Hi, we need our own survey drone for the crop-mapping crews: a small flying wing that takes off and lands vertically, because half our fields have no strip to land on. It carries the five-lens camera we already own (70 x 66 x 37 mm, 225 g, 7 to 25 V), looking straight down in level flight. I want 24 minutes in the air per charge, nearly all of it cruising at 17 m/s. We'd build about 60 a year in our own workshop, and our own technicians will repair them.

Ready to fly, with camera and battery, keep it under 2.5 kg and inside 1,100 x 700 x 350 mm. For the van it has to come apart so that no piece is longer than 700 mm, with one hand tool at most. Changing the battery should need no tool. Our chargers are for four-cell 14.8 V packs with XT90 plugs, so stay with those. It must stand by itself on a 15 degree slope and survive touching down at 1 m/s. It will sit in vans at -20 °C and on hot field edges in the sun, and it will get caught in light showers. Anyone walking up to it must be able to stop both motors by hand, even if the flight electronics have hung.

On money: aim for €2,500 each in parts and labour, without the camera, and with the tooling paid off inside the first year. At 60 a year that doesn't leave much for tooling. How you make it and who supplies what is up to you.

## Design

Directions: x along the span from the middle, y from belly (-) to back (+), z up from the ground as the craft stands. Thrust, drag and mass figures are estimates until measured.

**Getting off the ground with few moving parts**

1. *Stand on the tail.* Separate lift rotors would be dead weight in cruise: four at 60 g each weigh more than the camera. Tilting rotors need two more driven joints that carry full thrust. A tail-sitter needs only two propellers and two elevons. The price is a tall stance that catches wind on the ground.

2. *Two 275 mm propellers at x = ±254.* At the 2.5 kg limit the weight is 24.5 N. Each propeller should give 19 N at 10,000 rpm, so 38 N in all, or 1.55 times that weight. The blade tips pass 36 mm from the fuselage side; a 360 mm propeller would touch it.

3. *Direct drive.* A 900 rpm/V motor gives 0.0106 N·m per ampere, so 28 A makes 0.30 N·m. The motor is rated at 0.25 continuous and 0.34 peak, so full thrust is for bursts. Hover at 11 N needs 7,600 rpm and 0.30 x 0.76² = 0.17 N·m. The motor's own bearings carry the thrust into a 2.5 mm aluminium plate.

4. *Motors canted 7° to the belly.* The balance point lies at y = 5, z = 402. From the propeller seat at y = -8, z = 507, the thrust line reaches y = -8 + 105 x tan 7° = 5 there. Without the cant, the elevons would have to hold a constant pitching moment in hover. The craft hovers leaning by the same 7°.

**Balance and energy**

5. *Wing.* The planform is about 0.35 m². At 17 m/s and 2.5 kg the lift coefficient is 24.5 / (177 Pa x 0.35) = 0.40, about half of what such a wing reaches before it stalls.

6. *Battery far forward.* The neutral point is estimated at z = 390, so the margin is only 12 mm. The 450 g pack drops in through a belly hatch, then slides 38 mm into the nose. Left where it drops in, it would move the balance point aft by 38 x 450 / 1,950 = 9 mm and use up most of the margin.

7. *4.8 Ah pack.* It holds 14.8 x 4.8 = 71 Wh. Cruise at 115 W for 0.4 h takes 46 Wh, and two minutes of hover at 385 W take 13 Wh.

**Landing on four hard points**

8. *Forked fins as legs.* The feet stand at y = ±150, so the craft tips at atan(145 / 402) = 20°. I take 60 N on each of two feet for a tilted landing and 100 N on each of four for a level one. At 2.5 kg and 1 m/s there are 1.25 J to absorb, so a 400 N peak needs 2 x 1.25 / 400 = 6 mm of give in fins and wings.

**A wing that comes off**

9. *Two carbon joiners.* A one-piece wing would break the 700 mm limit. In a 4 g turn at 2.5 kg, each wing outside the root lifts about 38 N, centred 190 mm out. The 11.9 x 10 mm main joiner alone would see 7,200 N·mm / 83 mm³ = 87 MPa, low for carbon tube. A 7.8 mm rear joiner holds the twist.

10. *One lock and one screw per wing.* In a level landing each fin pushes up with 200 N, 357 mm outside the root, and levers the root open at the rear. The joiners take part of this in bending; I estimate 370 N for the lock, still to be tested. An aluminium tongue takes this pull. Power and signals connect as the wing slides on.

11. *Printed frame under drawn skins.* Carbon shells from moulds would be lighter, but need moulds and hours of hand work that the price does not allow. A wing printed whole with 0.8 mm walls would carry about 137 g of skin; 0.47 mm ASA weighs 85 g. So the nylon frame has ribs 23 mm apart inside the nacelle and 16.5 mm outside it, where the landing twist acts.

12. *Room for cold.* From 20 to -20 °C, nylon along the 364 mm rear sleeve shrinks 364 x 40 x 0.0001 = 1.5 mm and the carbon hardly at all. The sleeves are bonded only at the root, and the rear one has 2.5 mm of room in the tip.

**Steering in hover and cruise**

13. *Elevons behind the propellers,* so they work at zero airspeed. Full travel of ±35° needs about 177 Pa x 0.034 m² x 0.1 m x 0.3 = 0.18 N·m. At full thrust the slipstream has about 19 N / 0.059 m² = 320 Pa, which asks for up to 0.33 N·m in bursts. The servo gives 0.2 continuous and 0.59 at stall.

14. *A 1:1 parallelogram with 19 mm levers.* At full travel the levers stand up to 37° off square to the rod, so stall puts 0.59 / (0.019 x cos 37°) = 39 N into the M2 pushrod, which buckles at about 80 N if of steel. On a single 3 x 5 mm hinge bush that would be 2.6 MPa.

**Camera, wiring and weather**

15. *Camera on four soft dampers.* At 9 N/mm each they give about 63 Hz in their stiff direction, well under the propellers' 127 Hz in hover. The lenses have 0.8 mm of free room round them.

16. *A stop that bypasses the autopilot.* Each throttle line passes through one pole of a latching button on the tail's back; the controllers stop when the signal is lost. Between the propellers, at z = 452, a hand would reach it only about 65 mm below their discs. At z = 226 it is 65 + 452 - 226 = 291 mm below them. A contactor for 68 A would do the same with more mass.

17. *Shed water, don't seal.* The nacelle floors slope to their vents, the avionics hatch has hoods that open downward as the craft stands, and power board and tray are to be varnished, which the model doesn't call for yet.

**Making it at 60 a year**

- Body, nose, hatches, frames, tips, fins, elevon spars, nacelles, cradles and sled: PA12 from powder, without tooling. Walls stay at 0.8 mm or more, and closed cells need powder holes.
- Wing skins and elevon back skins: ASA, drawn on simple tools and routed. Elevon belly skins and servo covers are flat, so they are laser-cut.
- Motor plates and locks: 6061-T6, laser-cut and drilled. Camera brackets: 5052-H32, laser-cut with one bend.
- Horns: phenolic laminate. Tray: plywood. Battery pad: foam. All three are laser-cut.
- Power board: a printed circuit in FR4, to be varnished.
- Propeller adapters and caps: turned 6061-T6.
- Bought: carbon tubes, motors, 40 A controllers, propellers, servos, battery, autopilot, sensors, connectors and screws.

**Assembly and service**

1. Bond sleeves, bushes, lock, connector, nacelle and tip to the wing frame; lay the leads; bond both skins in a closing jig.
2. Join motor, plate and controller on the bench and dock them in the nacelle. Fit servo, elevon, hinge rod and pushrod.
3. Bond the two body halves and the joiners. Fit the sockets, then the tray with board and autopilot, then the nose with its camera.
4. Slide on and lock the wings; add fins, propellers, battery and hatches.
5. In service, a motor with its controller lifts out after four screws, and a fin comes off with two. With the wing off the fuselage, the hinge rod draws out endways.

**Check against the brief**

The model below doesn't yet show the turned camera. That holds up its release, and so do the missing wind limits and costing.

- Size: met, 1,000 x 627 x 306 mm within 1,100 x 700 x 350.
- Longest piece: met, the fuselage is 611 mm long, and a wing with fin and propeller about 645 mm from corner to corner; 700 is allowed.
- Mass: 1,950 g estimated, to be weighed. Printed shells may bring it to about 2.2 kg, and the 22 N hover thrust allows for that.
- 24 minutes at 17 m/s: to be tested; the sum leaves 12 Wh.
- Camera's supply, 14.8 V pack and XT90: met, as four cells give about 12 to 16.8 V and the camera takes 7 to 25.
- Camera's room: to be checked. Turned by 7°, the case takes 66 x cos 7° + 37 x sin 7° = 70 mm along the nose; battery strap and satellite receiver leave 71.6 mm, and 0.8 mm of sway at each end uses up the rest. Nothing is left for tolerances, so the satellite receiver must make way.
- Looking straight down: missed. The lenses are square to the chord, and at 2.5 kg the wing flies up to 0.40 / 3.2 per radian = 7° nose-up, so they look that far ahead. The camera's seats and window in the nose must turn the lenses toward the tail by the cruise angle, which has to be measured in flight; this may cost room in the nose.
- One tool for the wings: met, a hex key for two screws. Battery without tools: met, a tongue and magnets hold the hatch and two hand latches the sled.
- 15° slope: met for standing, at 20°.
- 1 m/s touchdown: to be tested. The feet have no pads; if fins and wings give less than 6 mm at 400 N, pads must add the rest.
- Cold and sun: room is provided; to be tested. A battery at -20 °C gives less energy and current, so its lowest temperature for take-off must be worked out. Showers: to be tested, as the motors are open.
- Hand stop: to be tested on the bench. The button is on the tail's back, about 290 mm below the propeller discs.
- €2,500: not costed. Printing without tooling, drawn skins and stock drives serve it. Parts, labour and the skins' tools and jigs, shared by the first 60 craft, must be added up before release.
- Weak spots: the stability margin is about 3 % of the chord, so battery position matters. The balance point must be measured and the neutral point found in flight; if the margin falls short, the nose needs ballast. Parked broadside, the craft blows over at about 6 m/s of wind. With its back down a 15° slope the lever shrinks from 145 to 145 x cos 15° - 402 x sin 15° = 36 mm, and 6 x √(36 / 145) = 3 m/s is enough. Holding it by hand puts fingers near the propellers. Before release, tests must set wind limits for take-off and landing on flat and sloping ground, and nobody may hold the craft once it is armed. You have yet to tell us in what wind the crews work; if it is more than these 3 to 6 m/s, the parked craft needs pegs, as the 350 mm limit leaves only 22 mm a side for a wider stance.

design.py (build123d, millimetres) builds the pieces and their assembly, and ends with product, the parts list, where each made piece names the folder of its shop programs. Its other words: bodies: what moves as one, the first standing still; joins: how the copies of a body hold; joints: a tree, each at 0 in the pose drawn; loops: pins that close a linkage; cables: drawn only; order: each copy with the way it comes from, and how far; show: about six seconds of the product at work; yearly: how many are made in a year; spec: the ratings, loads, sizes and flows of such a product; drives: what moves each axis; balances: it walks, flies, swims or balances. Part 1 of 4:

FILE: design.py
"""Tail-sitting survey drone: a flying wing with two propellers and two elevons, standing on its four feet.

The belly faces -y, the wing's chord plane is y = 0. Handed pieces are drawn for the right side (+x) and mirrored.
"""
import functools
import math

from build123d import *


# Flight: the neutral point lies at z = 390 and the balance point 12 ahead of it, 3 % of the mean chord; so battery and camera stand as far forward as they fit.
# The balance point is at y = 5, and the motors are canted to thrust through it.
# Each propeller gives 11 N at 7,600 rpm in hover and 19 N at 10,000 rpm, which takes 28 A; cruise is 17 m/s.

# ---- Wing sections: x, z of the leading edge, z of the trailing edge, thickness, camber
RIDGE = (0, 627, 16, 92, 22)  # thickness and camber of all five
ROOT = (80.5, 492, 117, 37, 4.5)
KINK = (254, 507, 131.5, 34, 4.5)
CRANK = (430, 368, 97, 22, 2)
TIP = (500, 178, 16, 10, 0)
ALONG = [i * (i - 1) / 30 for i in range(7)]  # the section's control points, as parts of the chord,
THICK = (0, 0.25, 0.44, 0.66, 0.54, 0.4, 0)  # of the thickness
CAMBER = (0, 0, 0.1, 4, -1.4, 0.1, 0)  # and of the camber, which is reflexed
TRAILING_LAND = 1
BELLY, BACK = -1, 1
BODY_LEAN, WING_LEAN, TIP_LEAN = 2, 1.2, 3  # printed walls measure so much more along the chord behind a swept edge
WING_RUN = 0.92  # the part of a section's curve that the skins and what they cover need
BOND = 0.1  # glue line
FIT = 0.2  # play round printed and cut pieces
COLD_ROOM = 2.5  # beyond a carbon tube in a blind bore: the nylon round it shrinks 1.4 at -20 C, and the lengths scatter by 0.5

# ---- Wing
SKIN_SHEET, SKIN = 0.5, 0.47  # the sheet, and its wall when drawn
SKIN_SEAM = 0.15  # filled with resin along the leading edge and at both ends
SKIN_BOND = 0.15  # glue line under the skins; the epoxy holds glass beads of this size
UNDER_SKIN = SKIN + SKIN_BOND
SHELL, THIN = 0.9, 0.8  # printed walls, and the thinnest that is printed
REAR_EDGE = (255, 198)  # z at the root and at the crank
COVE, WEB_T = 6, 0.9  # the skins' lips behind the web, and the web
INNER_RIBS, OUTER_RIBS = (109, 23, 6), (283, 16.5, 9)  # first x, pitch and count; the outer skins take the twist of a landing
ROOT_RIB_T, MOTOR_RIB_T, RIB_PAD, ROOT_BOSS = 1, 2, 3, 10
RIB_CAP, ROOT_CAP, EDGE_CAP = 3, 4, 3.5  # widths of the glue faces on each rib, on the root rib and behind the leading edge
RIB_RIM, RIB_POST, RIB_RING, RIB_WINDOW_NOSE = 2.8, 3.5, 1.6, 12
RIB_POSTS, BAY_POSTS = (318, 425), (292, 331)  # z of the posts between the spars' own, and of those under the servo bay
STRINGER_D, STRINGER_PITCH = 3, 17  # one on each side of the main sleeve ties inner and outer ribs together
SKIN_STRINGERS, SKIN_STRINGER_H = (388, 20, 5), 3.2  # first z, pitch and count, and height; in a landing they lead the inner skins' push to the middle bulkhead
WEB_DRAINS, DRAIN_D = (240, 388), 3  # x
MAIN_SPAR, REAR_SPAR, TIP_SPAR = (4, 372), (2, 275), (1, 235)  # y and z
# Outside, bore and length. The joiners are bought ground to size, and the rear one leaves room for an error of spacing
MAIN_JOINER, REAR_JOINER = (11.9, 10, 400), (7.8, 6, 280)
MAIN_SLEEVE, REAR_SLEEVE = (13, 12, 272), (9, 8, 364)  # one jig spaces joiners, sleeves and locks while they are bonded
TIP_TUBE, TIP_TUBE_X = (9, 8, 140), 322
SPAR_PLAY, JOINER_LEAD = 0.3, 0.6  # across a tube where it slides in the ribs; the chamfer on a joiner's ends
TIP_SPIGOT, TIP_WALL = 12, 0.85
TIP_RIBS = [(461, 90, 240), (479, 90, 215)]  # x, and z from and to; two more lie under the fin and under its screws
FIN_RIBS_Z, TIP_CROSS_RIB = (100, 281), 200  # z of those two, and of the cross rib at the wing's web
TIP_DOUBLER = (188, 228)  # z from and to: the walls are doubled where the spigot's rear corners join them
TIP_HOLES = [(217, 6), (255, 6), (305, 10), (330, 10)]  # z and diameter: powder ways from the root wall through every rib
TIP_VENTS, TIP_VENT_D, TIP_DRAIN = (137, 155.5, 183), 4, (492, 62)  # z of more such ways behind the wing, and x and z of one in the back
LOCK_AT = (2, 296)  # y and z: at half depth, and beside the rear joiner, which takes its pull across the fuselage
LOCK_T, LOCK_W, LOCK_REACH, LOCK_HEAD, LOCK_SCREW = 5, 10, 14, (5, 22), 8.5
LOCK_PLAY, LOCK_LEAD = 0.5, 1  # on all four sides of the tongue; the chamfers of its end and of its slot
LOCK_PIN, LOCK_SEAT = 5.5, 3.5  # the lock screw's head, and the nylon on each side of the slot in which head and tip bear
CHEEK_T, CHEEK_CAP = 1.2, 6  # a web on each side of the lock's head leads its pull into both skins
CONNECTOR_AT = (4, 401)  # y and z of the combined power and signal connector
CONNECTOR, CONNECTOR_FLANGE, CONNECTOR_PINS = (9, 24), (13, 37, 3), 7.5
CONNECTOR_DEPTH, CONNECTOR_MATE, CONNECTOR_SCREWS = 13, 6, 31

# ---- Elevons
HINGE_ROOT = (82.5, 0, 244.5)
HINGE_SWEEP = 8.5
ELEVON_X = (82.5, 427.5)
ELEVON_NOSE = (12, 6.5)  # radius at both ends
ELEVON_WALL, ELEVON_SPAR, ELEVON_DRAIN = 0.8, 15, 9.5  # the spar's wall; its aft face and its powder holes, behind the hinge
ELEVON_SLOPE, ELEVON_LAND = 4.3, 1.6  # of its flat belly, and its trailing edge
ELEVON_SKIN, ELEVON_SHEET = 0.3, 0.33  # its skins, and the sheet that the back one is drawn from
ELEVON_LEDGE, ELEVON_STRIP, ELEVON_BAYS = 4, 4, 5  # glue faces at the spar and the trailing edge; bays on each side of the kink
ELEVON_VENT = (30, -0.7)  # aft of the hinge, and toward the back
ELEVON_RIM, ELEVON_WINDOW = 2, (21, 0.55)  # round the ribs' windows; where these start behind the nose, and their share of the rest
ELEVON_TRAVEL = 35
LUGS = (22, 172, 325)  # along the hinge
LUG_PLAY = (0.8, FIT, 0.8)  # along the hinge: only the middle lug locates the elevon
LUG_R, LUG_ARM, LUG_T, LUG_FOOT, ROD_BOSS = 3.6, 5, 5.5, 3, 6.5
BUSH_BORE, BUSH_D, BUSH_L, BUSH_FLANGE, BUSH_T = 3.04, 4.5, 5, 7.5, 0.75
HINGE_ROD, HINGE_D, HINGE_BORE = (6.5, 332), 3, 2  # start along the hinge and length; a tapping screw in its bore draws it out
POWDER_HOLE = 5

# ---- Elevon drive: a parallelogram on the wing's back
LINK_AT, LINK_RUN, LINK_RISE, LINK_TILT = 137, 78, 10, 5  # the servo's shaft, from the hinge
LEVER, LEVER_T, LEVER_EYE = 19, 2, 3.2  # servo arm and horn
HORN_TAB = (4, 13, -4)  # from, to and depth
SERVO_X, SERVO_Y, SERVO_T = (-40.5, -5.5), (-22, 8), 10  # case 35 x 30 x 10
SERVO_LUGS, SERVO_LUG_T = [(-16, -25.5), (-16, 11.5), (-44, -7)], 2
SPLINE_D, SPLINE_TEETH = 6, 25  # 25-tooth servo spline
BAY_CENTRE, BAY, BAY_R = (-22, -7), (56, 48), 4
BAY_SEAT, BAY_FLOOR, BAY_FLANGE, BAY_T, BAY_WINDOW = 6, -6.5, 5, 1.1, (9, 7)  # the window passes the servo's plug
COVER_T, COVER_SCREWS, COVER_SLOT = 1, (48, 40), (27, 4)
BALL_D, BALL_W, BALL_LINK_L, PUSHROD_L = 4.8, 5, 17, 60

# ---- Propeller drives
THRUST_Y, MOTOR_CANT = -8, 7  # the nacelle's axis; the motor leans to the belly about its propeller seat
NACELLE_D, NACELLE_TOP, NACELLE_SHOULDER, NACELLE_POINT = 54, 505, 455, 410
NACELLE_WALL = 1
VENT_Z, VENT_W, VENT_STEP, VENT_DEPTH = (449, 423.5), (11, 2), 45, 17
KEEL_END, KEEL_Y = 392, (9, 22)  # y from the nacelle's axis
FLOOR_Y, FLOOR_SLOPE, FLOOR_SOLID = -13, 30, -3  # its floor sheds rain through the vents
MOTOR_SEAT = 507  # z of the bell's propeller seat
MOTOR_D = 42
MOTOR_H, MOTOR_BASE, MOTOR_FOOT, MOTOR_STATOR, MOTOR_STACK, MOTOR_SHAFT, MOTOR_STUD = 25, 36, 4, 35, 10, 4, 4
MOTOR_CLOCK = 45  # so that its leads leave toward the belly
MOTOR_HOLES = [tuple(Vector(r / 2, 0).rotate(Axis.Z, MOTOR_CLOCK + 90 * k))[:2] for k, r in enumerate((25, 19, 25, 19))]  # M3 on the 19 and 25 cross
PLATE_T, PLATE_ARM, PLATE_HUB, PLATE_BORE, PLATE_SCREWS = 2.5, 7, 18, 9, 23.2
PLATE_ARMS, PLATE_STUBS = (0, 180, 225, 315), (45, 135)  # the ways of its long arms, and of those that only carry the motor
ESC, ESC_AT = (18, 8, 28), (-9, 439)  # size; y from the motor's axis and z of its foot
ESC_PLUG, ESC_MATE, ESC_PINS = (16, 7, 8), 5, 9
CRADLE_T, CRADLE_H, CRADLE_EAR, CRADLE_SCREW_X = 1.6, 17, 2, 14.5
BULLET_D, BULLET_IN, BULLET_OUT, BULLET_PITCH = 3.5, 7, 3, 5.2  # 3.5 mm bullet plugs of the phase leads
HUB_D, ADAPTER_H, PROP_HUB_T, CAP_T = 16, 7, 2, 2
GRIP_D, GRIP_Z, GRIP_TURN = 2.5, 3.5, 45  # four radial holes in the adapter, between the screws
GRIP_DEPTH, GRIP_POINT = 3, 0.75  # their depth, and the drill's point
HUB_SCREWS, HUB_EDGE = 5, 0.3  # radius of the four screws, and chamfers
SPIGOT_D, SPIGOT_H, ADAPTER_BORE, CAP_BORE = MOTOR_SHAFT - 0.04, PROP_HUB_T + 1.5, MOTOR_SHAFT + 0.02, MOTOR_SHAFT + 0.1
PROP_D = 275
PROP_PITCH, PROP_CAMBER = 115, 0.05
BLADE = [(7, 7, 3), (14, 11, 13), (24, 17, 20), (38, 23, 23), (60, 27, None), (90, 25, None), (118, 19, None), (132, 12, None), (PROP_D / 2, 5, None)]  # radius, chord, angle if not the pitch's

# ---- Fins
FIN_X, FIN_T, FIN_NOSE = 437.5, 6.5, 22
FIN_ROWS = [(5, 183, 52), (26, 139, 52), (35, 131.5, 52), (150, 38.5, 0), (153, 36, 0)]  # y, z of the leading and the trailing edge
FIN_TOP = 177.5
FIN_WALL, FIN_SLOT_WALL = 0.8, 1.4
FIN_SPARS = [((66, 68), (110, 30)), ((52, 57), (88, 36))]  # y and z of their middles and ends: both point at the hole in the foot
FIN_BRIDGE, FIN_BRIDGE_WALL = 28, 1.6  # width and wall where its legs meet behind the wing
TENON, TENON_Z = (2, 13), (92, 150)  # on the tip, in a groove of the fin
FIN_DRAIN_Y, FIN_DRAIN_D, FOOT_HOLE = 20, 4.5, (139, 14)  # powder holes in the underside: beside the bridge, and y and length of a slot at each foot
FIN_SCREW_X, FIN_SCREW_Z, FIN_PAD_Y, FIN_TAB_T, FIN_TAB_END = 447, (147, 164), 8, 5, 454

# ---- Fuselage
NOSE_SEAM, HATCH_SEAM, BODY_SEAM = 493, 416, 359
HATCH_GROOVE = 2
BODY_WALL, TAIL_WALL, SIDE_WALL, FRAME_T, LAP = 1, 0.85, 1.2, 1.2, 7
BAY_WALL = 1.3  # along y, on the steep back of the battery bay
TAIL_COLLAR, TAIL_DRAIN = 342, 32  # the thinner tail wall starts behind the lap and its bulkhead
LEDGE, LEDGE_DEPTH, LEDGE_END = 5, (1.25, 2.5), 465
FRONT_FRAME, MID_FRAME, SEAM_FRAME, REAR_FRAME, TAIL_FRAME = NOSE_SEAM - 3, 421, 349, 238, 150  # z of their aft faces
FRAME_WINDOWS = {FRONT_FRAME: [], MID_FRAME: [(0, 18, 50, 14), (0, 38, 44, 20)],  # x, y, width, depth
                 SEAM_FRAME: [(0, 42, 80, 68), (0, 0, 56, 40), (47, 11, 28, 36)], REAR_FRAME: [(0, 3, 46, 46), (54, 0, 32, 20)],
                 TAIL_FRAME: [(0, -3, 30, 26), (34, 0, 30, 15)]}
FRONT_FRAME_T, FRONT_FRAME_END = 4, 73
HAUNCH_X, HAUNCH_Y, HAUNCH_L = (41, 62), 21, 16  # at the corners of the battery's window, where the wing roots press in a landing
LONGERON_HOLES, LONGERON_HOLE_Y, LONGERON_HOLE_D = (255, 312, 336, 406), -6, 20
COAMING = 6  # a rib along the avionics hatch
DOCK_AT, LEAD_HOLE_D = (55.5, 14), 9  # the nose's two connectors, and the holes that pass their leads with their plugs
DOCK, DOCK_FLANGE, DOCK_MATE = (5, 10, 8), 1, 4
MAGNET_AT, MAGNET_D, MAGNET_T = (62, -11, 429.5), 5, 2
TONGUE_W, TONGUE_Y, TONGUE_L = 20, (-19, -17.5), 3
HATCH_STOP_X, HATCH_STOP = 12, (1.5, 4.5)  # two ribs against the middle bulkhead keep the tongue in
HATCH_RIB, HATCH_RIB_Y = 1.6, -18  # from magnet to magnet: its thickness, and its edge where it passes the battery's plug
NAIL_POCKET = (36, 3.2, 3)  # width, depth, and how far under the hatch's aft edge
SERVICE_W, SERVICE_Z, SERVICE_SCREWS = 88, (244, 416), (250, 410)  # avionics hatch on the back
SERVICE_SEAT = 5.5  # below the ridge
LOUVRE_X, LOUVRE_Z, LOUVRE = 15, (360, 380), (18, 12, 3.2)  # hoods that open aft
TROUGH_W, TROUGH_Y, TROUGH_Z = 16, 14, 215  # the rangefinder looks down it
BUTTON_AT, BUTTON_D, BUTTON_L = (18, 24, 226), 8, 10  # beside the rangefinder, far below the propellers

# ---- Nose
NOSE_ROWS = [(0, 627), (12, 625.5), (24, 621.5), (35, 614.5), (45, 603), (55, 586), (64, 565), (72, 542), (79, 517)]  # x and z of its outline
NOSE_CREASE = 35
NOSE_WALL = 1.2
NOSE_FLAT_Y, NOSE_FLAT_END = -16, 528
NOSE_LUGS, NOSE_LUG, NOSE_SCREW_Z, NOSE_SEAT = [(16, 48), (66, 12)], (8, 6, 14), 484, 2  # x and y of their seats; size
LENS_AT, LENS_GRID, LENS_D, LENS_RIM = (-5, 546), (23, 17), 10, 1.3
CAMERA, CAMERA_R, CAMERA_FRONT, CAMERA_Z = (70, 37, 66), 10, -10, 562
CAMERA_SWAY = 0.8  # round its lenses, so that the dampers can work
BRACKET_T, BRACKET_R, BRACKET_W, BRACKET_LEG, BRACKET_EAR = 1.5, 1.5, 26, 13.5, 14
CAMERA_SCREWS, BRACKET_HOLES = 11, 9  # apart, and along the bracket's leg
# Four soft dampers round the camera's centre of mass: it swings at 36 and 63 Hz, and the propellers turn at 127 Hz and more
DAMPER_X, DAMPER_PITCH, DAMPER_D, DAMPER_H, DAMPER_THREAD = 45.5, 16, 8, 8, 4
PROBE_AT, PROBE_D, PROBE_TIP = (58, 3), 4, 615
PROBE_COLLAR = 558
AIRSPEED, AIRSPEED_AT = (20, 16, 10), (10, 42, 540)  # under a shelf
GNSS, GNSS_PATCH, GNSS_AT, GNSS_TILT = (26, 9, 26), (18, 4), (0, 9, 608), 45  # it sees the sky both in hover and in cruise
DATA_Y, DATA_Z, DATA_D, DATA_L = 55, 517, 12, 11  # the camera's data socket, on the back

# ---- Battery and avionics
BATTERY, BATTERY_AT, BATTERY_PLAY = (96, 39, 54), (0, 9, 499), 2
PAD_T, PAD_W, SLED_T, SLED_W, SLED_TAB, SLED_FENCE = 3, 64, 3, 77, 9.5, (22, 2, 9)
SLED_TRAVEL = 38  # the sled drops in through the hatch, then slides into the nose until it clicks
RAIL_X, CHANNEL_END, CHANNEL_WALL, CHANNEL_LIP, SLED_PLAY = 29.6, 507, 1.5, 5, 0.3
LATCH_W, LATCH_L, LATCH_GAP, LATCH_BARB, LATCH_RAMP, LATCH_GRIP = 3.5, 30, 2.2, 1.5, 5, (2.5, 8, 14)  # an arm on each side, squeezed by finger and thumb
HEEL, LATCH_OVER = (3.5, 2.5), 1  # the heels stop the sled so far past the click: a barb swings 0.2 aft, and each print scatters by 0.25
STRAP_X, STRAP_W, STRAP_T, STRAP_LAP = 20, 16, 1.2, 46
XT90, XT90_AT, XT90_PINS, XT90_BODY, XT90_MATE = (21, 10), (0, -11, 423), 11, 15, 9  # XT90 plug; where its two halves meet
XT90_FLANGE, XT90_SCREWS, XT90_PAD = (40, 14, 3), 32, 2.5
PLY = 3
TRAY_Y, TRAY_W, TRAY_Z, TRAY_R = 12, 76, (285, 403), 4
SLOT_W, SLOT_PITCH, SLOT_L, TRAY_NOTCH, PILOT_WINDOW, PILOT_SLOTS = 7, 12, 26, 28, (18, 44), 54  # the trays are lightened
LONGERON_X, TRAY_SCREW_Z = 33.5, (292, 392)
STANDOFF_H = 8
BOARD, BOARD_T, BOARD_Z, BOARD_HOLES = 56, 1.6, 374, 48
BATTERY_PADS = {"plus": (6, 22), "minus": (-6, 22)}  # on the board: x, and z from its middle
WING_PADS = {"plus": (22, 6), "minus": (22, 15)}  # of the right feed socket; the left one stands half a turn round, so its poles change places
BOARD_R, BOARD_HOLE, WIRE_HOLE = 3, 3.2, 3
FEED, FEED_MATE, FEED_HEAD, FEED_PIN = (16, 7, 8), 5, 6, 2.8  # each wing's socket on the board; how far its plug goes in, and how high it stands
BOARD_SOCKETS = {"avionics": (-9, -24.5), "servos": (8, -18.5), "camera": (-24.5, -12)}
PILOT, PILOT_H, PILOT_Z, PILOT_HOLES, PILOT_EAR = 38, 9, 312, 30.5, 2  # M3 on the 30.5 square
PLUG, PLUG_IN, PLUG_PITCH, PLUG_PINS = (6, 3.6, 7), 4, 7.5, 1.5
PLUG_GRIP = 0.02  # of every plug in its socket, on each side
# The autopilot's sockets: the way that each faces in x and z, and its place along that side
PORTS = {"receiver": (0, 1, -1), "throttles": (0, -1, 1), "telemetry": (0, 1, 1), "power": (-1, 0, 1), "trigger": (-1, 0, 0), "left servo": (-1, 0, -1),
         "servo rail": (1, 0, 1), "airspeed": (1, 0, 0), "right servo": (1, 0, -1), "compass": (0, -1, -1), "rangefinder": (0, -1, 0)}
RECEIVER, TELEMETRY = (14, 5, 20), (26, 7, 20)
RADIO_X, RADIO_SHELF = 15, (44, 436)  # y and z
COMPASS, COMPASS_AT = (14, 4, 14), (-12, 182)  # y and z, 200 from the power leads
RANGEFINDER = (16, 11, 20)

# ---- Fasteners: every screw in metal goes in with medium threadlocker; those of wing locks and hatch have a nylon patch
CLEAR = {2: 2.2, 2.2: 2.5, 3: 3.4}
PILOT_HOLE = 1.7  # for tapping screws 2.2
INSERT_D, INSERT_L, INSERT_BOSS = 4, 4, 8  # M3 heat-set insert
WELL = 6.6  # round an M3 head
M2_SINK = 4.5  # countersink for an M2 head

# ---- Places that follow from the sizes
SIDES = (-1, 1)
SWEEP = math.radians(HINGE_SWEEP)
HINGE = Plane(HINGE_ROOT, x_dir=(math.cos(SWEEP), 0, -math.sin(SWEEP)), z_dir=(0, 1, 0))  # x outward, y aft, z to the back
SERVO = HINGE.location * Pos(LINK_AT, -LINK_RUN, LINK_RISE) * Rot(-LINK_TILT, 0, 0)
HORN = HINGE.location * Pos(LINK_AT, 0, 0)
SPAR_BUSHES = [along - BUSH_T - play for along, play in zip(LUGS, LUG_PLAY)]  # their flanges' seats, along the hinge
ARM_EYE = SERVO * Pos(0, 0, LEVER)
HORN_EYE = HORN * Rot(-LINK_TILT, 0, 0) * Pos(0, 0, LEVER)
ACROSS = Plane.YZ.location  # turns a piece's z along x
DECK = Plane((0, 0, 0), x_dir=(-1, 0, 0), z_dir=(0, 1, 0)).location  # a piece's z to the back, its y to the nose
THRUST = Pos(KINK[0], THRUST_Y, 0)
CANT = Pos(0, 0, MOTOR_SEAT) * Rot(MOTOR_CANT, 0, 0) * Pos(0, 0, -MOTOR_SEAT)  # the motor's frame in the nacelle's
*RIB_X, STRINGER_Z = ([first + k * pitch for k in range(count)] for first, pitch, count in (INNER_RIBS, OUTER_RIBS, SKIN_STRINGERS))
MOTOR_Z = MOTOR_SEAT - MOTOR_H
PLATE_Z = MOTOR_Z - PLATE_T
BATTERY_BACK = BATTERY_AT[1] + BATTERY[1] / 2
BATTERY_FOOT = BATTERY_AT[2] - BATTERY[2] / 2
SLED_Y = BATTERY_BACK + PAD_T
SLED_BACK = SLED_Y + SLED_T
XT90_SEAT = MID_FRAME + FRAME_T - XT90_PAD - XT90_AT[2]  # of its flange, from the mating face
SLED_END = BATTERY_FOOT - SLED_TAB
SLED_BODY = SLED_W / 2 - LATCH_W - LATCH_GAP
BOARD_Y = TRAY_Y + PLY + STANDOFF_H
CAMERA_BACK = CAMERA_FRONT + CAMERA[1]
CAMERA_Y = CAMERA_FRONT + CAMERA[1] / 2
DAMPER_SEAT, BRACKET_Z = CAMERA_Z + DAMPER_H / 2, CAMERA_Z - DAMPER_H / 2
CAMERA_SCREW_Z = BRACKET_Z - BRACKET_HOLES
GNSS_PLACE = Pos(GNSS_AT) * Rot(GNSS_TILT, 0, 0)  # y points to the sky
SERVO_PORT = Location(Plane((SERVO_X[0], SERVO_Y[0] + 6, 0), x_dir=(0, 1, 0), z_dir=(-1, 0, 0)))  # z points out of it
BUTTON_PORT = Pos(0, 0, -BUTTON_L) * Rot(180, 0, 0)  # likewise
LENSES = [(LENS_AT[0] + i * LENS_GRID[0] / 2, LENS_AT[1] + k * LENS_GRID[1] / 2) for i, k in ((0, 0), (-1, -1), (-1, 1), (1, -1), (1, 1))]
LENS_FACE, LENS_DEPTH = NOSE_FLAT_Y + 0.3, 6
WIRE_PADS = [*BATTERY_PADS.values(), *((s * x, z) for s in SIDES for x, z in WING_PADS.values())]
WING_PINS = WING_PADS["minus"][1] - WING_PADS["plus"][1]
CHEEKS = (LOCK_AT[1] - LOCK_HEAD[1] / 2 - LOCK_PLAY, LOCK_AT[1] + LOCK_HEAD[1] / 2 + LOCK_PLAY)  # z of their inner faces
ADD, CUT, KEEP = Mode.ADD, Mode.SUBTRACT, Mode.INTERSECT
FAR = 700  # beyond every piece
ANY = (-FAR, FAR)
ON_FLOOR = (Align.CENTER, Align.CENTER, Align.MIN)
HANGING = (Align.CENTER, Align.CENTER, Align.MAX)


# ================================================================ Features and outer bodies
def about(middle, size):
    return middle - size / 2, middle + size / 2


def block(x, y, z, mode=ADD):
    """A box between two x, two y and two z."""
    with Locations(tuple(sum(v) / 2 for v in (x, y, z))):
        Box(*(abs(b - a) for a, b in (x, y, z)), mode=mode)


def pin(d, x, y, z, mode=ADD):
    """A cylinder along the one of x, y and z that is given as from and to."""
    a, b = (Vector(*(v[k] if isinstance(v, tuple) else v for v in (x, y, z))) for k in (0, 1))
    add(Solid.make_cylinder(d / 2, (b - a).length, Plane(a, z_dir=b - a)), mode=mode)


def mouth(d, at, way, size=0.4, mode=CUT):
    """The lead-in of a bore that starts at a point and runs the given way."""
    add(Solid.make_cone(d / 2 + size, d / 2, size, Plane(at, z_dir=way)), mode=mode)


def last(inside, a, b):
    """Where a condition that holds at a ends, on the way to b."""
    for _ in range(30):
        a, b = ((a + b) / 2, b) if inside((a + b) / 2) else (a, (a + b) / 2)
    return a


def station(x):
    rows = (RIDGE, ROOT, KINK, CRANK, TIP)
    a, b = next((a, b) for a, b in zip(rows, rows[1:]) if abs(x) <= b[0])
    return (x, *(p + (q - p) * (abs(x) - a[0]) / (b[0] - a[0]) for p, q in zip(a[1:], b[1:])))


def poles(row, side, depth=0.0, lean=1.0, end=1.0):
    """Control points of one side of a section, so far under the surface, from the leading edge to a part of its run."""
    x, nose, tail, thick, camber = row
    nose -= depth * lean
    points = [Vector(x, camber * c + side * (thick * t + TRAILING_LAND / 2 * s - depth * (t > 0 or s > 0)), nose - s * (nose - tail)) for s, t, c in zip(ALONG, THICK, CAMBER)]
    kept = []
    while points:
        kept.append(points[0])
        points = [a + (b - a) * end for a, b in zip(points, points[1:])]
    return kept


def surface(x, z, side, depth=0.0, lean=1.0):
    """y of the belly or the back."""
    row = station(x)
    nose = row[1] - depth * lean
    return poles(row, side, depth, lean, math.sqrt(max(nose - z, 0) / (nose - row[2])))[-1].Y


def tangent(x, z, side, depth=0.0, rake=0.0):
    """The plane that lies on the belly or the back: x runs outward, and so much forward; z out of the craft."""
    at, along, ahead = (Vector(u, surface(u, v, side, depth), v) for u, v in ((x, z), (x + 1, z + rake), (x, z + 1)))
    return Plane(at, x_dir=along - at, z_dir=(ahead - at).cross(along - at) * side)


def closed(one, other):
    """The outline made of two curves that start at the leading edge."""
    edges = [Edge.make_bezier(*one), Edge.make_line(one[-1], other[-1]), Edge.make_bezier(*other[::-1])]
    return Wire(edges + ([Edge.make_line(other[0], one[0])] if one[0] != other[0] else []))


def ruled(xs, depth, lean, end):
    return Solid.make_loft([closed(*(poles(station(x), side, depth, lean, end) for side in (BACK, BELLY))) for x in xs], ruled=True)


@functools.cache
def fuselage_body(depth, start):
    """The right half from a given x, so far under the surface."""
    room = depth in (BODY_WALL, TAIL_WALL)
    return ruled(sorted({start, 0, ROOT[0] - SIDE_WALL * room}), depth, BODY_LEAN, 1 if not depth else 0.988 if room else 0.9)


@functools.cache
def wing_body(depth):
    return ruled((ROOT[0], KINK[0], CRANK[0]), depth, WING_LEAN if depth > UNDER_SKIN else 1, WING_RUN)


@functools.cache
def tip_body(depth=0.0):
    wall = max(depth, 0)
    return ruled((CRANK[0] + wall, TIP[0] - wall), depth, TIP_LEAN, 0.962 if wall else 1)


def rear_edge(x):
    return REAR_EDGE[0] + (REAR_EDGE[1] - REAR_EDGE[0]) * (x - ROOT[0]) / (CRANK[0] - ROOT[0])


def planform(x, ahead, to=None):
    """What lies between two x, from so far ahead of the wing's rear edge on."""
    with BuildPart() as prism:
        with BuildSketch(Plane.XZ):
            Polygon(*[(v, rear_edge(v) + ahead) for v in x], *[(v, rear_edge(v) + (to or FAR)) for v in x[::-1]], align=None)
        extrude(amount=RIDGE[3], both=True)
    return prism.part


def nacelle_radius(z):
    return NACELLE_D / 2 * (1 - (max(NACELLE_SHOULDER - z, 0) / (NACELLE_SHOULDER - NACELLE_POINT)) ** 2)


def nacelle_profile(wall=0.0):
    """Half the nacelle's outline, with its axis at x = 0: a cylinder and a parabolic cone."""
    r, top, point = NACELLE_D / 2 - wall, MOTOR_SEAT + ADAPTER_H, NACELLE_POINT + 1.5 * wall
    with BuildSketch() as half:
        with BuildLine():
            Polyline((0, point), (0, top), (r, top), (r, NACELLE_SHOULDER))
            Bezier((r, NACELLE_SHOULDER), (r, (NACELLE_SHOULDER + point) / 2), (0, point))
        make_face()
    return half.sketch


def doubled(half):
    """A right half and its mirror image, as one solid."""
    faces = [face for face in half.faces() if face.center(CenterOf.MASS).X > BOND]
    with BuildPart() as whole:
        add(Solid(Shell(faces + [face.mirror(Plane.YZ) for face in faces])))
    return whole.part


def mirrored(shape):
    with BuildPart() as left:
        add(shape.mirror(Plane.YZ))
    return left.part


# ================================================================ Wing
def nacelle_notch(side):
    """The skin's cut-out round the nacelle, in x and z: the belly skin is bonded to it, and the back skin's seam is sealed."""
    def hides(x, z):
        rise = max(side * (surface(x, z, side, UNDER_SKIN) - THRUST_Y), 0)
        return math.hypot(x - KINK[0], rise) < nacelle_radius(z) + (SKIN_SEAM if side == BELLY else 2 * FIT)

    end = last(lambda z: hides(KINK[0], z), NACELLE_TOP, NACELLE_POINT)
    flanks = []
    for way in SIDES:
        top = station(KINK[0] + way * NACELLE_D / 2)[1]
        heights = [end + (top - end) * (k / 8) ** 2 for k in range(1, 9)]
        flanks.append([(last(lambda x: hides(x, z), KINK[0], KINK[0] + way * NACELLE_D), z) for z in heights])
    rim = [*flanks[0][::-1], (KINK[0], end), *flanks[1]]
    with BuildSketch() as notch:
        with BuildLine():
            Spline(*rim)
            Polyline(rim[-1], (rim[-1][0], NOSE_ROWS[0][1]), (rim[0][0], NOSE_ROWS[0][1]), rim[0])
        make_face()
    return notch.sketch


def bay_outline(grow):
    """The servo bay as seen from the back, in x and z."""
    middle = (SERVO * Pos(*BAY_CENTRE, BAY_SEAT)).position
    with BuildSketch() as bay:
        with Locations((middle.X, middle.Z)):
            RectangleRounded(BAY[0] + 2 * grow, BAY[1] + 2 * grow, BAY_R + grow, rotation=-HINGE_SWEEP)
    return bay.sketch


@functools.cache
def skin(side):
    """It is bonded in a closing jig, whose halves shut on the chord plane round nacelle and tip and set section and twist."""
    with BuildPart() as sheet:
        add(Solid.make_loft([closed(poles(row, side, end=WING_RUN), poles(row, side, SKIN, end=WING_RUN)) for row in (ROOT, KINK, CRANK)], ruled=True))
        add(planform((ROOT[0] + SKIN_SEAM, CRANK[0] - SKIN_SEAM), 0), mode=KEEP)
        block(ANY, about(0, 2 * SKIN_SEAM), ANY, CUT)
        with BuildSketch(Plane.XZ):
            add(nacelle_notch(side))
            if side == BACK:
                add(bay_outline(SKIN_SEAM))
        extrude(amount=ROOT[3], both=True, mode=CUT)
    return sheet.part


def make_right_belly_skin():
    return skin(BELLY)


def make_left_belly_skin():
    return mirrored(skin(BELLY))


def make_right_back_skin():
    return skin(BACK)


def make_left_back_skin():
    return mirrored(skin(BACK))


def rib_outline(x, posts, solid=0.0):
    """A rib's plate in y and z: windows leave two rims, posts, and a ring round each tube. It is open at the web, so that water runs off, or solid up to a given z"""
    tubes = [(at, size[0]) for at, size, start in ((MAIN_SPAR, MAIN_SLEEVE, ROOT[0]), (REAR_SPAR, REAR_SLEEVE, ROOT[0]), (TIP_SPAR, TIP_TUBE, TIP_TUBE_X)) if start < x < start + size[2]]
    nose, web = station(x)[1], rear_edge(x) + COVE + WEB_T / 2
    posts = sorted(z for z in (*posts, *(at[1] for at, _ in tubes)) if solid < z < nose - 2.5 * RIB_WINDOW_NOSE)
    with BuildSketch() as rib:
        with Locations((0, web)):
            Rectangle(2 * ROOT[3], FAR, align=(Align.CENTER, Align.MIN))
        for z0, z1 in zip([solid or web - RIB_POST, *posts], [*posts, nose - RIB_WINDOW_NOSE]):
            with BuildSketch(mode=CUT) as window:
                run = [z0 + RIB_POST / 2 + (z1 - z0 - RIB_POST) * k / 3 for k in range(4)]
                Polygon(*[(surface(x, z, side, UNDER_SKIN) - side * RIB_RIM, z) for side in SIDES for z in run[::side]], align=None)
                fillet([v for v in window.vertices() if not run[0] + 1 < v.Y < run[-1] - 1], 1.5)
                for at, d in tubes:
                    with Locations(at):
                        Circle(d / 2 + RIB_RING, mode=CUT)
        for at, d in tubes:
            with Locations(at):
                Circle((d + SPAR_PLAY) / 2, mode=CUT)
    return rib.sketch


def rib(x, posts, thick=THIN, solid=0.0):
    with BuildPart() as plate:
        extrude(Plane.YZ.offset(x - thick / 2) * rib_outline(x, posts, solid), amount=thick, dir=(1, 0, 0))
    return plate.part


def motor_rib():
    """Solid where the nacelle's cheeks grip it; the controller's leads pass on the belly side"""
    with BuildPart() as carrier:
        add(rib(KINK[0], RIB_POSTS[:1], MOTOR_RIB_T))
        block(about(KINK[0], MOTOR_RIB_T), about(0, 2 * ROOT[3]), (KEEL_END - 2 * RIB_POST, FAR))
    return carrier.part


def frame_room():
    """The hollow under the glue faces, between ribs, rear web and the lock's cheeks"""
    inner, outer = RIB_X
    bay_x = (SERVO * Pos(*BAY_CENTRE)).position.X
    with BuildPart() as webs:
        for x in inner + outer:
            add(rib(x, (*BAY_POSTS, *RIB_POSTS[1:]) if abs(x - bay_x) < BAY[0] / 2 else RIB_POSTS))
        add([rib(ROOT[0], (), 2 * ROOT_RIB_T, solid=RIB_POSTS[-1]), motor_rib()])  # the root rib is a closed shear web from the rear edge to the plug
        add(planform((0, TIP[0]), COVE, COVE + WEB_T))
        for along in LUGS:  # each lug stands on a block that ties both lips
            x = HINGE.from_local_coords((along + LUG_T / 2, 0, 0)).X + 2
            add(planform(about(x, LUG_T + 6), COVE - LUG_FOOT, COVE + WEB_T / 2))
        for s, z in zip(SIDES, CHEEKS):
            block((ROOT[0], inner[0] + THIN / 2), about(0, 2 * ROOT[3]), (z, z + s * CHEEK_T))
        block((ROOT[0], ROOT[0] + RIB_PAD), about(0, 2 * ROOT[3]), CHEEKS)  # the lock's head bears on it
        ends = (ROOT[0], inner[-1])
        for z in STRINGER_Z:
            with BuildSketch(Plane.XY.offset(z)):
                for side in SIDES:
                    Polygon(*[(x, side * ROOT[3]) for x in ends[::-side]], *[(x, surface(x, z, side, UNDER_SKIN) - side * SKIN_STRINGER_H) for x in ends[::side]], align=None)
            extrude(amount=THIN / 2, both=True)
    with BuildPart() as room:
        add(wing_body(UNDER_SKIN + THIN))
        add(webs.part, mode=CUT)
    return room.part


def frame_windows(side):
    """What is open under a skin, in x and z. The rest is its glue face: a cap on every rib, cheek and stringer, and strips along both edges and round the servo bay"""
    inner, outer = RIB_X
    with BuildSketch() as windows:
        xs = (ROOT[0], KINK[0], CRANK[0] + 1)
        Polygon(*[(x, rear_edge(x) + COVE + WEB_T) for x in xs[::2]], *[(x, station(x)[1] - EDGE_CAP) for x in xs[::-1]], align=None)
        for x0, x1 in ((inner[-1], outer[0]), (outer[-1], xs[-1])):  # the nacelle and the tip's spigot lie here
            with Locations((x0, TIP_HOLES[-1][0])):
                Rectangle(x1 - x0, FAR, align=Align.MIN)
        for x, wide in ((ROOT[0], 2 * ROOT_CAP), *((x, RIB_CAP) for x in (*inner, KINK[0], *outer))):
            with Locations((x, 0)):
                Rectangle(wide, 4 * FAR, mode=CUT)
        with Locations(*[(ROOT[0], z + s * CHEEK_CAP / 2) for s, z in zip(SIDES, CHEEKS)]):
            Rectangle(inner[0] - ROOT[0], CHEEK_CAP, align=(Align.MIN, Align.CENTER), mode=CUT)
        with Locations(*[(ROOT[0], z) for z in STRINGER_Z]):
            Rectangle(inner[-1] - ROOT[0], RIB_CAP, align=(Align.MIN, Align.CENTER), mode=CUT)
        if side == BACK:
            add(bay_outline(BAY_FLANGE), mode=CUT)
            add(bay_outline(-BAY_T / 2))
    return windows.sketch


def hinge_lugs():
    """Three, in the cove of the rear web"""
    with BuildPart() as lugs:
        for along in LUGS:
            at = HINGE.from_local_coords((along, 0, 0))
            reach = rear_edge(at.X) - at.Z + COVE - LUG_FOOT / 2
            with BuildSketch(Plane(HINGE.location * Pos(along, 0, 0) * ACROSS)):
                Circle(LUG_R)
                Polygon((-reach, -LUG_ARM), (2 - reach, -LUG_ARM / 2), (0, -LUG_ARM / 2), (0, LUG_ARM / 2), (2 - reach, LUG_ARM / 2), (-reach, LUG_ARM), align=None)
                Circle((BUSH_D + BOND) / 2, mode=CUT)  # the bushes are bonded with the rod through all three
            extrude(amount=LUG_T)
            mouth(BUSH_D + BOND, HINGE.from_local_coords((along + LUG_T, 0, 0)), -HINGE.x_dir, 0.3)
    return lugs.part


def servo_bay():
    """A tub that stands on two ribs, under a window of the back skin"""
    with BuildPart() as tub:
        with BuildSketch(Plane.XY.offset(BAY_FLOOR)), Locations(BAY_CENTRE):
            RectangleRounded(*BAY, BAY_R)
        extrude(amount=BAY_SEAT - BAY_FLOOR)
        with BuildSketch(Plane.XY.offset(BAY_FLOOR + BAY_T)), Locations(BAY_CENTRE):
            RectangleRounded(BAY[0] - 2 * BAY_T, BAY[1] - 2 * BAY_T, BAY_R - BAY_T)
            with GridLocations(*COVER_SCREWS, 2, 2):
                Rectangle(2 * BAY_R - 2, 2 * BAY_R - 2, mode=CUT)
        extrude(amount=BAY[1], mode=CUT)
        with Locations((*BAY_CENTRE, BAY_SEAT)), GridLocations(*COVER_SCREWS, 2, 2):
            Hole(PILOT_HOLE / 2, 7)
        for x, y in SERVO_LUGS:
            pin(6, x, y, (BAY_FLOOR - 0.6, -SERVO_LUG_T / 2))
            pin(PILOT_HOLE, x, y, ANY, CUT)
        block(about(BAY_CENTRE[0], 30), about(BAY_CENTRE[1], 22), (BAY_FLOOR, 0), CUT)
        with BuildSketch(Plane(SERVO_PORT).offset(PLUG[2])):
            RectangleRounded(*BAY_WINDOW, 1.5)
        extrude(amount=PLUG[2], mode=CUT)
    return SERVO * tub.part


@functools.cache
def make_right_frame():
    """Ribs, leading edge, rear web and servo bay in one print, whose whole outside lies a glue line under the skins. It grows with heat as they do, and slides on its carbon tubes outside the root rib"""
    inner, outer = RIB_X
    pad = (ROOT[0], ROOT[0] + RIB_PAD)
    with BuildPart() as frame:
        add(wing_body(UNDER_SKIN))
        add(planform((0, CRANK[0] - BOND), 0), mode=KEEP)
        add(frame_room(), mode=CUT)
        for side in SIDES:
            extrude(Plane.XZ * frame_windows(side), amount=ROOT[3], dir=(0, side, 0), mode=CUT)
        with BuildSketch(Plane.YZ.offset(KINK[0])):  # the nacelle's place on the motor rib
            with Locations((THRUST_Y, 0)):
                add(nacelle_profile(-FIT))
            with Locations((THRUST_Y + KEEL_Y[0], KEEL_END)):
                Rectangle(NACELLE_D, FAR, align=(Align.MAX, Align.MIN))
            with Locations((0, ESC_AT[1])):
                Rectangle(2 * NACELLE_D, FAR, align=(Align.CENTER, Align.MIN))
        extrude(amount=RIB_CAP, both=True, mode=CUT)
        with BuildSketch(Plane(SERVO).offset(BAY_FLOOR + BAY_T / 2)), Locations(BAY_CENTRE):
            RectangleRounded(BAY[0] - 1.5 * BAY_T, BAY[1] - 1.5 * BAY_T, BAY_R)
        extrude(amount=BAY[1], mode=CUT)
        add([servo_bay(), hinge_lugs()])
        for z in about(MAIN_SPAR[1], STRINGER_PITCH):
            pin(STRINGER_D, (inner[-1] - THIN / 2, outer[0] + THIN / 2), MAIN_SPAR[0], z)
        for x in WEB_DRAINS:
            pin(DRAIN_D, x, 0, about(rear_edge(x) + COVE, COVE), CUT)
        block(pad, about(CONNECTOR_AT[0], CONNECTOR_FLANGE[0] + 2), about(CONNECTOR_AT[1], CONNECTOR_FLANGE[1]))
        with BuildSketch(Plane.YZ.offset(ROOT[0])):
            with Locations(CONNECTOR_AT):
                RectangleRounded(CONNECTOR[0] + 2 * FIT, CONNECTOR[1] + 2 * FIT, 2)
            with Locations(LOCK_AT):
                Rectangle(LOCK_T + 2 * FIT, LOCK_W + 2 * FIT)
        extrude(amount=RIB_PAD, mode=CUT)
        for at, sleeve in ((MAIN_SPAR, MAIN_SLEEVE), (REAR_SPAR, REAR_SLEEVE)):  # the sleeves are bonded in these bosses
            pin(sleeve[0] + 2 * RIB_RING + 2 * FIT, (ROOT[0], ROOT[0] + ROOT_BOSS), *at)
            pin(sleeve[0] + 2 * BOND, (ROOT[0], ROOT[0] + ROOT_BOSS), *at, CUT)
            mouth(sleeve[0] + 2 * BOND, (ROOT[0], *at), (1, 0, 0))
    return frame.part


def make_left_frame():
    return mirrored(make_right_frame())


def tenon(grow):
    """It takes the side loads of the feet off the fin's screws"""
    with BuildPart() as blade:
        block(about(FIN_X, TENON[0] + 2 * grow), about(0, TENON[1] + 2 * grow), (TENON_Z[0] - grow, FIN_TOP + 1 if grow else TENON_Z[1]))
        if not grow:
            chamfer(blade.edges().group_by(Axis.Z)[0], 0.5)
    return blade.part


@functools.cache
def make_right_tip():
    """A ribbed shell with a spigot under the skins, sockets for the rear sleeve and its own spar, and the fin's hard point."""
    sockets = ((REAR_SPAR, REAR_SLEEVE[0] + SPAR_PLAY, ROOT[0] + REAR_SLEEVE[2] + COLD_ROOM), (TIP_SPAR, TIP_TUBE[0] + 2 * BOND, TIP_TUBE_X + TIP_TUBE[2]))
    pad = ((FIN_X + FIN_T / 2 + 2 * FIT, FIN_TAB_END), (FIN_SCREW_Z[0] - 5, FIN_SCREW_Z[1] + 5))
    with BuildPart() as ribs:  # they carry a foot's moment forward to both tubes and the skins
        for x, *run in (*((x, *FIN_RIBS_Z) for x in (FIN_X, FIN_SCREW_X)), *TIP_RIBS):
            block(about(x, THIN), ANY, run)
        for z, end in ((TIP_CROSS_RIB, TIP_RIBS[0][0]), (TIP_SPAR[1], TIP_RIBS[0][0]), (REAR_SPAR[1], FIN_SCREW_X)):
            block((CRANK[0], end), ANY, about(z, THIN))
        for at, d, end in sockets:
            pin(d + 2 * THIN, (CRANK[0], end + FRAME_T), *at)
        for z in FIN_SCREW_Z:
            pin(INSERT_BOSS, FIN_SCREW_X, ANY, z)
            block((FIN_X, FIN_TAB_END + 2), ANY, about(z, FRAME_T))
    with BuildPart() as doubler:
        block((CRANK[0], FIN_X), ANY, TIP_DOUBLER)
        add(tip_body(2 * TIP_WALL), mode=CUT)
    with BuildPart() as room:
        add(tip_body(TIP_WALL))
        add([ribs.part, doubler.part], mode=CUT)
    with BuildPart() as spigot:
        add(wing_body(UNDER_SKIN))
        add(planform((CRANK[0] - TIP_SPIGOT, TIP[0]), COVE + WEB_T + FIT), mode=KEEP)
        add(wing_body(UNDER_SKIN + SHELL), mode=CUT)
    with BuildPart() as tip:
        add(tip_body())
        block(pad[0], (0, FIN_PAD_Y), pad[1])
        add(tenon(0))
        add(room.part, mode=CUT)
        add(spigot.part)
        for at, d, end in sockets:
            pin(d, (CRANK[0] - 1, end), *at, CUT)
            mouth(d, (CRANK[0], *at), (1, 0, 0))
        for z, d in TIP_HOLES:
            pin(d, (CRANK[0] - 1, TIP_RIBS[0][0] + 1 if z < REAR_SPAR[1] else CRANK[0] + 2), TIP_SPAR[0], z, CUT)
        for z in TIP_VENTS:  # each cell is rodded and blown through
            pin(TIP_VENT_D, (CRANK[0] - 1, TIP[0] + 1 if z < TIP[1] else TIP_RIBS[-1][0] + 1), 0, z, CUT)
        pin(TIP_VENT_D, TIP_DRAIN[0], (0, TIP[3]), TIP_DRAIN[1], CUT)
        for z in FIN_SCREW_Z:
            pin(INSERT_D, FIN_SCREW_X, (FIN_PAD_Y, FIN_PAD_Y - INSERT_L - 2.5), z, CUT)
    return tip.part


def make_left_tip():
    return mirrored(make_right_tip())


def lock_outline():
    with BuildSketch() as tee:
        Rectangle(RIB_PAD + LOCK_REACH, LOCK_W, align=(Align.MAX, Align.CENTER))
        chamfer(tee.vertices().group_by(Axis.X)[0], LOCK_LEAD)
        RectangleRounded(*LOCK_HEAD, 1, align=(Align.MIN, Align.CENTER))
        with Locations(*[(-1, s * (LOCK_W / 2 + 1)) for s in SIDES]):
            Circle(1.6, mode=CUT)  # the shoulders lie flat on the rib
    return tee.sketch


def make_wing_lock():
    """Its head is bonded behind the root rib, between two cheeks. Its tongue lies free in the fuselage's slot; the screw seats on it, and pins it there by head and tip"""
    with BuildPart() as lock:
        extrude(lock_outline(), amount=LOCK_T / 2, both=True)
        with BuildSketch(Plane.XZ), Locations(*[(-RIB_PAD - LOCK_REACH, s * LOCK_T / 2) for s in SIDES]):
            RegularPolygon(LOCK_LEAD, 4)
        extrude(amount=LOCK_W, both=True, mode=CUT)
        with Locations((-RIB_PAD - LOCK_SCREW, 0)):
            Hole(3 / 2)
    return lock.part

def cover_outline():
    with BuildSketch() as cover:
        with Locations(BAY_CENTRE):
            RectangleRounded(*BAY, BAY_R)
            with GridLocations(*COVER_SCREWS, 2, 2):
                Circle(CLEAR[2.2] / 2, mode=CUT)
        SlotOverall(*COVER_SLOT, rotation=90, mode=CUT)
    return cover.sketch


def make_servo_cover():
    with BuildPart() as cover:
        extrude(cover_outline(), amount=COVER_T / 2, both=True)
    return cover.part


# ================================================================ Elevon
def elevon_flats(x, wall=0.0):
    """The crest of the round nose, and both ends of the belly's flat and of the back's."""
    r = ELEVON_NOSE[0] + (ELEVON_NOSE[1] - ELEVON_NOSE[0]) * (x - ELEVON_X[0]) / (ELEVON_X[1] - ELEVON_X[0])
    hinge = Vector(x, 0, HINGE_ROOT[2] - (x - HINGE_ROOT[0]) * math.tan(SWEEP))
    chord, slope = hinge.Z - station(x)[2], math.radians(ELEVON_SLOPE)
    edge = (chord * math.sin(slope) - r) / math.cos(slope)
    flats = []
    for side, y in ((BELLY, edge), (BACK, edge + ELEVON_LAND)):
        wedge = math.asin(r / math.hypot(chord, y)) - side * math.atan2(y, chord)
        out = Vector(0, side * math.cos(wedge), -math.sin(wedge))
        flats.append((hinge + out * (r - wall), hinge + Vector(0, y, -chord) - out * wall))
    return hinge + Vector(0, 0, r - wall), *flats


@functools.cache
def elevon_plane():
    """The elevon's flat belly: x runs outward where the round nose ends, y aft, z to the back."""
    (a, tail), (b, _) = (elevon_flats(x)[1] for x in ELEVON_X)
    return Plane(a, x_dir=b - a, z_dir=(b - a).cross(tail - a))


def elevon_rows(side, depth=0.0, aft=0.0):
    """The lines of the belly or the back at root, kink and outer end, so far under the surface and from so far aft to the trailing edge."""
    flats = [[elevon_plane().to_local_coords(p) for p in elevon_flats(x, depth)[1 if side == BELLY else 2]] for x in (ELEVON_X[0], KINK[0], ELEVON_X[1])]
    return [(a + (b - a) * (aft - a.Y) / (b.Y - a.Y) if aft else a, b) for a, b in flats]


def between(one, other, share=1.0):
    """The body between two sets of such lines, over a share of their length."""
    return Solid.make_loft([Wire.make_polygon([a, a + (p - a) * share, b + (q - b) * share, b]) for (a, p), (b, q) in zip(one, other)], ruled=True)


def elevon_skin_outline():
    (a, p), (_, kink), (b, q) = elevon_rows(BELLY, aft=ELEVON_SPAR + BOND)
    with BuildSketch() as sheet:
        Polygon(*[(v.X, v.Y) for v in (a, b, q, kink, p)], align=None)
    return sheet.sketch


def make_elevon_belly_skin():
    with BuildPart() as sheet:
        extrude(elevon_skin_outline(), amount=ELEVON_SKIN / 2, both=True)
    return sheet.part


@functools.cache
def make_right_elevon_back_skin():
    with BuildPart() as sheet:
        add(between(elevon_rows(BACK), elevon_rows(BACK, ELEVON_SKIN)))
        block(ANY, (-FAR, ELEVON_SPAR + BOND), ANY, CUT)
    return sheet.part


def make_left_elevon_back_skin():
    return mirrored(make_right_elevon_back_skin())


def elevon_ribs():
    """Ribs, a ledge on the spar and a strip along the trailing edge, to which both skins are bonded"""
    under, plane = ELEVON_SKIN + BOND, elevon_plane().location
    ends = (ELEVON_X[0] + ELEVON_WALL / 2, ELEVON_X[1] - ELEVON_WALL / 2)
    with BuildPart() as bays:
        extrude(Pos(0, -ELEVON_STRIP) * elevon_skin_outline(), amount=ELEVON_SPAR * 2, both=True)
        block(ANY, (-FAR, ELEVON_SPAR + ELEVON_LEDGE), ANY, CUT)
        add(between(*(elevon_rows(side, under + ELEVON_WALL) for side in SIDES), 0.3))
        with Locations(plane.inverse()):
            for x in {KINK[0] + (end - KINK[0]) * k / ELEVON_BAYS for end in ends for k in range(ELEVON_BAYS)}:
                block(about(x, ELEVON_WALL), ANY, ANY, CUT)
            for x in ends:
                block((x + (KINK[0] - x) / abs(KINK[0] - x) * ELEVON_WALL / 2, 2 * x - KINK[0]), ANY, ANY, CUT)
    with BuildPart() as windows:  # in all ribs but the two at the ends
        add(between(*(elevon_rows(side, under + ELEVON_RIM, ELEVON_WINDOW[0]) for side in SIDES), ELEVON_WINDOW[1]))
        with Locations(plane.inverse()):
            block((ends[0] + ELEVON_LEDGE, ends[1] - ELEVON_LEDGE), ANY, ANY, KEEP)
    with BuildPart() as ribs:
        add(between(*(elevon_rows(side, under) for side in SIDES)))
        add([bays.part, windows.part], mode=CUT)
        block(ANY, (-FAR, ELEVON_SPAR), ANY, CUT)
        add(Solid.make_cylinder(DRAIN_D / 2, FAR, Plane(plane.inverse() * HINGE.location * Pos(LUGS[-1], *ELEVON_VENT) * ACROSS)), mode=CUT)
    return plane * ribs.part


def spar_body(wall=0.0):
    def section(x):
        crest, *flats = elevon_flats(x, wall)
        (a, p), (b, q) = ((start, start + (end - start).normalized() * 1.5 * ELEVON_SPAR) for start, end in flats)
        return Wire([Edge.make_three_point_arc(b, crest, a), Edge.make_line(a, p), Edge.make_line(p, q), Edge.make_line(q, b)])

    with BuildPart() as spar:
        add(Solid.make_loft([section(x) for x in (ELEVON_X[0] + wall, KINK[0], ELEVON_X[1] - wall)], ruled=True))
        with Locations(elevon_plane().location * Pos(0, ELEVON_SPAR - wall, 0)):
            Box(2 * FAR, FAR, FAR, align=(Align.CENTER, Align.MIN, Align.CENTER), mode=CUT)
    return spar.part


def lug_notch(along, grow):
    """The room in the elevon's nose through which a lug swings"""
    play = LUG_PLAY[LUGS.index(along)]
    with BuildPart() as notch:
        with BuildSketch(Plane.YZ.offset(along - BUSH_T - play - grow)):
            Circle(BUSH_FLANGE / 2 + 2 * FIT + grow)
            for turn in (-ELEVON_TRAVEL - 2, 0, ELEVON_TRAVEL + 2):
                with Locations(Rot(0, 0, turn)):
                    Rectangle(20, (LUG_ARM if turn else BUSH_FLANGE) + 4 * FIT + 2 * grow, align=(Align.MAX, Align.CENTER))
            Polygon((0, 0), (-16, 11), (-16, -11), align=None)
        extrude(amount=LUG_T + 2 * (BUSH_T + play + grow))
    return notch.part


@functools.cache
def make_right_elevon_spar():
    """The elevon's round nose: a closed tube that takes the twist, with the hard points of hinge and horn, and the ribs behind it."""
    rod_end = sum(HINGE_ROD) + COLD_ROOM
    with BuildPart() as hard_points:  # along the hinge
        for along in LUGS:
            add(lug_notch(along, FRAME_T))
            pin(ROD_BOSS, about(along + LUG_T / 2, LUG_T + 2 * ROD_BOSS), 0, 0)
        pin(INSERT_BOSS + 1, (-2, HINGE_ROD[0] + 3), 0, 0)
        pin(ROD_BOSS, (LUGS[-1], rod_end + 1.5), 0, 0)
        block(about(LINK_AT, LEVER_T + 3), (HORN_TAB[0] - FRAME_T, 2 * ELEVON_SPAR), ANY)
    with BuildPart() as bores:
        for along, seat in zip(LUGS, SPAR_BUSHES):
            add(lug_notch(along, 0))
            pin(BUSH_D + BOND, (seat - BUSH_L + BUSH_T - FIT, seat), 0, 0)  # the bushes are bonded with the rod through all three
        pin(HINGE_D + 2 * FIT, (0, rod_end), 0, 0)
        pin(5, (-2, HINGE_ROD[0]), 0, 0)
        block(about(LINK_AT, LEVER_T + 2 * BOND), (HORN_TAB[0] - BOND, HORN_TAB[1] + BOND), (HORN_TAB[2], LEVER))
    with BuildPart() as room:
        add(spar_body(ELEVON_WALL))
        add(HINGE.location * hard_points.part, mode=CUT)
    with BuildPart() as spar:
        add(spar_body())
        add(room.part, mode=CUT)
        add(elevon_ribs())
        add(HINGE.location * bores.part, mode=CUT)
        with Locations(*[Pos(x, 0, HINGE_ROOT[2] - (x - HINGE_ROOT[0]) * math.tan(SWEEP) - ELEVON_DRAIN) * ACROSS for x in ELEVON_X]):
            Cylinder(POWDER_HOLE / 2 + 0.5, 4, mode=CUT)
    return spar.part


def make_left_elevon_spar():
    return mirrored(make_right_elevon_spar())


def horn_outline():
    """Aft and out from the hinge line; it leans forward to clear the wing's lip."""
    eye = (LEVER * math.sin(math.radians(LINK_TILT)), LEVER * math.cos(math.radians(LINK_TILT)))
    front, rear, foot = HORN_TAB
    with BuildSketch() as horn:
        Polygon((front, foot), (rear, foot), (rear, 9), (eye[0] + 1.8, eye[1] + 2.4), (eye[0] - 2.1, eye[1] - 2.1), (front, 11.5), align=None)
        chamfer(horn.vertices().group_by(Axis.Y)[0], 0.8)
        with Locations(eye):
            Circle(LEVER_EYE)
            Circle(CLEAR[2] / 2, mode=CUT)
    return horn.sketch


def make_horn():
    with BuildPart() as horn:
        extrude(horn_outline(), amount=LEVER_T / 2, both=True)
    return horn.part


# ================================================================ Fin
def fin_body(wall=0.0):
    def section(y, nose, tail):
        half, nose, tail = FIN_T / 2 - wall, nose - 2.2 * wall, tail + 1.3 * wall
        left, right = ([Vector(FIN_X + s * half * w, y, nose - FIN_NOSE * a) for w, a in ((0, 0), (0.6, 0), (1, 0.4), (1, 1))] for s in SIDES)
        corners = [right[-1], Vector(right[-1].X, y, tail), Vector(left[-1].X, y, tail), left[-1]]
        return Wire([Edge.make_bezier(*right), *(Edge.make_line(p, q) for p, q in zip(corners, corners[1:])), Edge.make_bezier(*left[::-1])])

    rows = FIN_ROWS[:-1] if wall else FIN_ROWS
    return Solid.make_loft([section(*r) for r in [*((-y, a, b) for y, a, b in rows[::-1]), *rows]], ruled=True)


@functools.cache
def make_right_fin():
    """A forked fin whose two ends are feet. It is slotted over the wing and its tenon, and a tab on the back side takes two screws."""
    with BuildPart() as room:
        add(fin_body(FIN_WALL))
        add(Pos(0, 0, -2 * FIN_SLOT_WALL) * tip_body(-FIT - FIN_SLOT_WALL), mode=CUT)
        add(tenon(FIT + FIN_WALL), mode=CUT)
        for s in SIDES:
            block((FIN_X + s * (FIN_T / 2 - FIN_BRIDGE_WALL), FIN_X + s * FIN_T), about(0, FIN_BRIDGE), (0, TENON_Z[0]), CUT)
        block(ANY, ANY, (FIN_ROWS[1][1] + 5, FAR), CUT)
        with BuildSketch(Plane.YZ.offset(FIN_X)):  # two spars fan out from each foot, so that a rod reaches every channel from there
            for spar in FIN_SPARS:
                for s in SIDES:
                    SlotCenterPoint(*[(s * y, z) for y, z in spar], FIN_WALL)
        extrude(amount=FIN_T, both=True, mode=CUT)
    with BuildPart() as fin:
        add(fin_body())
        block(ANY, ANY, (FIN_TOP, FAR), CUT)
        with BuildSketch(Plane.ZX.offset(FIN_PAD_Y)):
            with Locations((sum(FIN_SCREW_Z) / 2, FIN_X)):
                Rectangle(FIN_SCREW_Z[1] - FIN_SCREW_Z[0] + 10, FIN_TAB_END - FIN_X, align=(Align.CENTER, Align.MIN))
            fillet(vertices().group_by(Axis.Y)[-1], 4)
            with Locations(*[(z, FIN_SCREW_X) for z in FIN_SCREW_Z]):
                Circle(CLEAR[3] / 2, mode=CUT)
        extrude(amount=FIN_TAB_T)
        add(room.part, mode=CUT)
        add(Pos(0, 0, -FIT) * tip_body(-FIT), mode=CUT)
        add(tenon(FIT), mode=CUT)
        for y in about(0, 2 * FIN_DRAIN_Y):
            pin(FIN_DRAIN_D, FIN_X, y, about(FIN_ROWS[0][2], 4), CUT)  # lets the powder out
        with BuildSketch(), Locations((FIN_X, 0)), GridLocations(0, 2 * FOOT_HOLE[0], 1, 2):
            SlotOverall(FOOT_HOLE[1], FIN_DRAIN_D, rotation=90)
        extrude(amount=FOOT_HOLE[1], mode=CUT)  # each leg is rodded and blown through from its foot, and drains there
    return fin.part


def make_left_fin():
    return mirrored(make_right_fin())
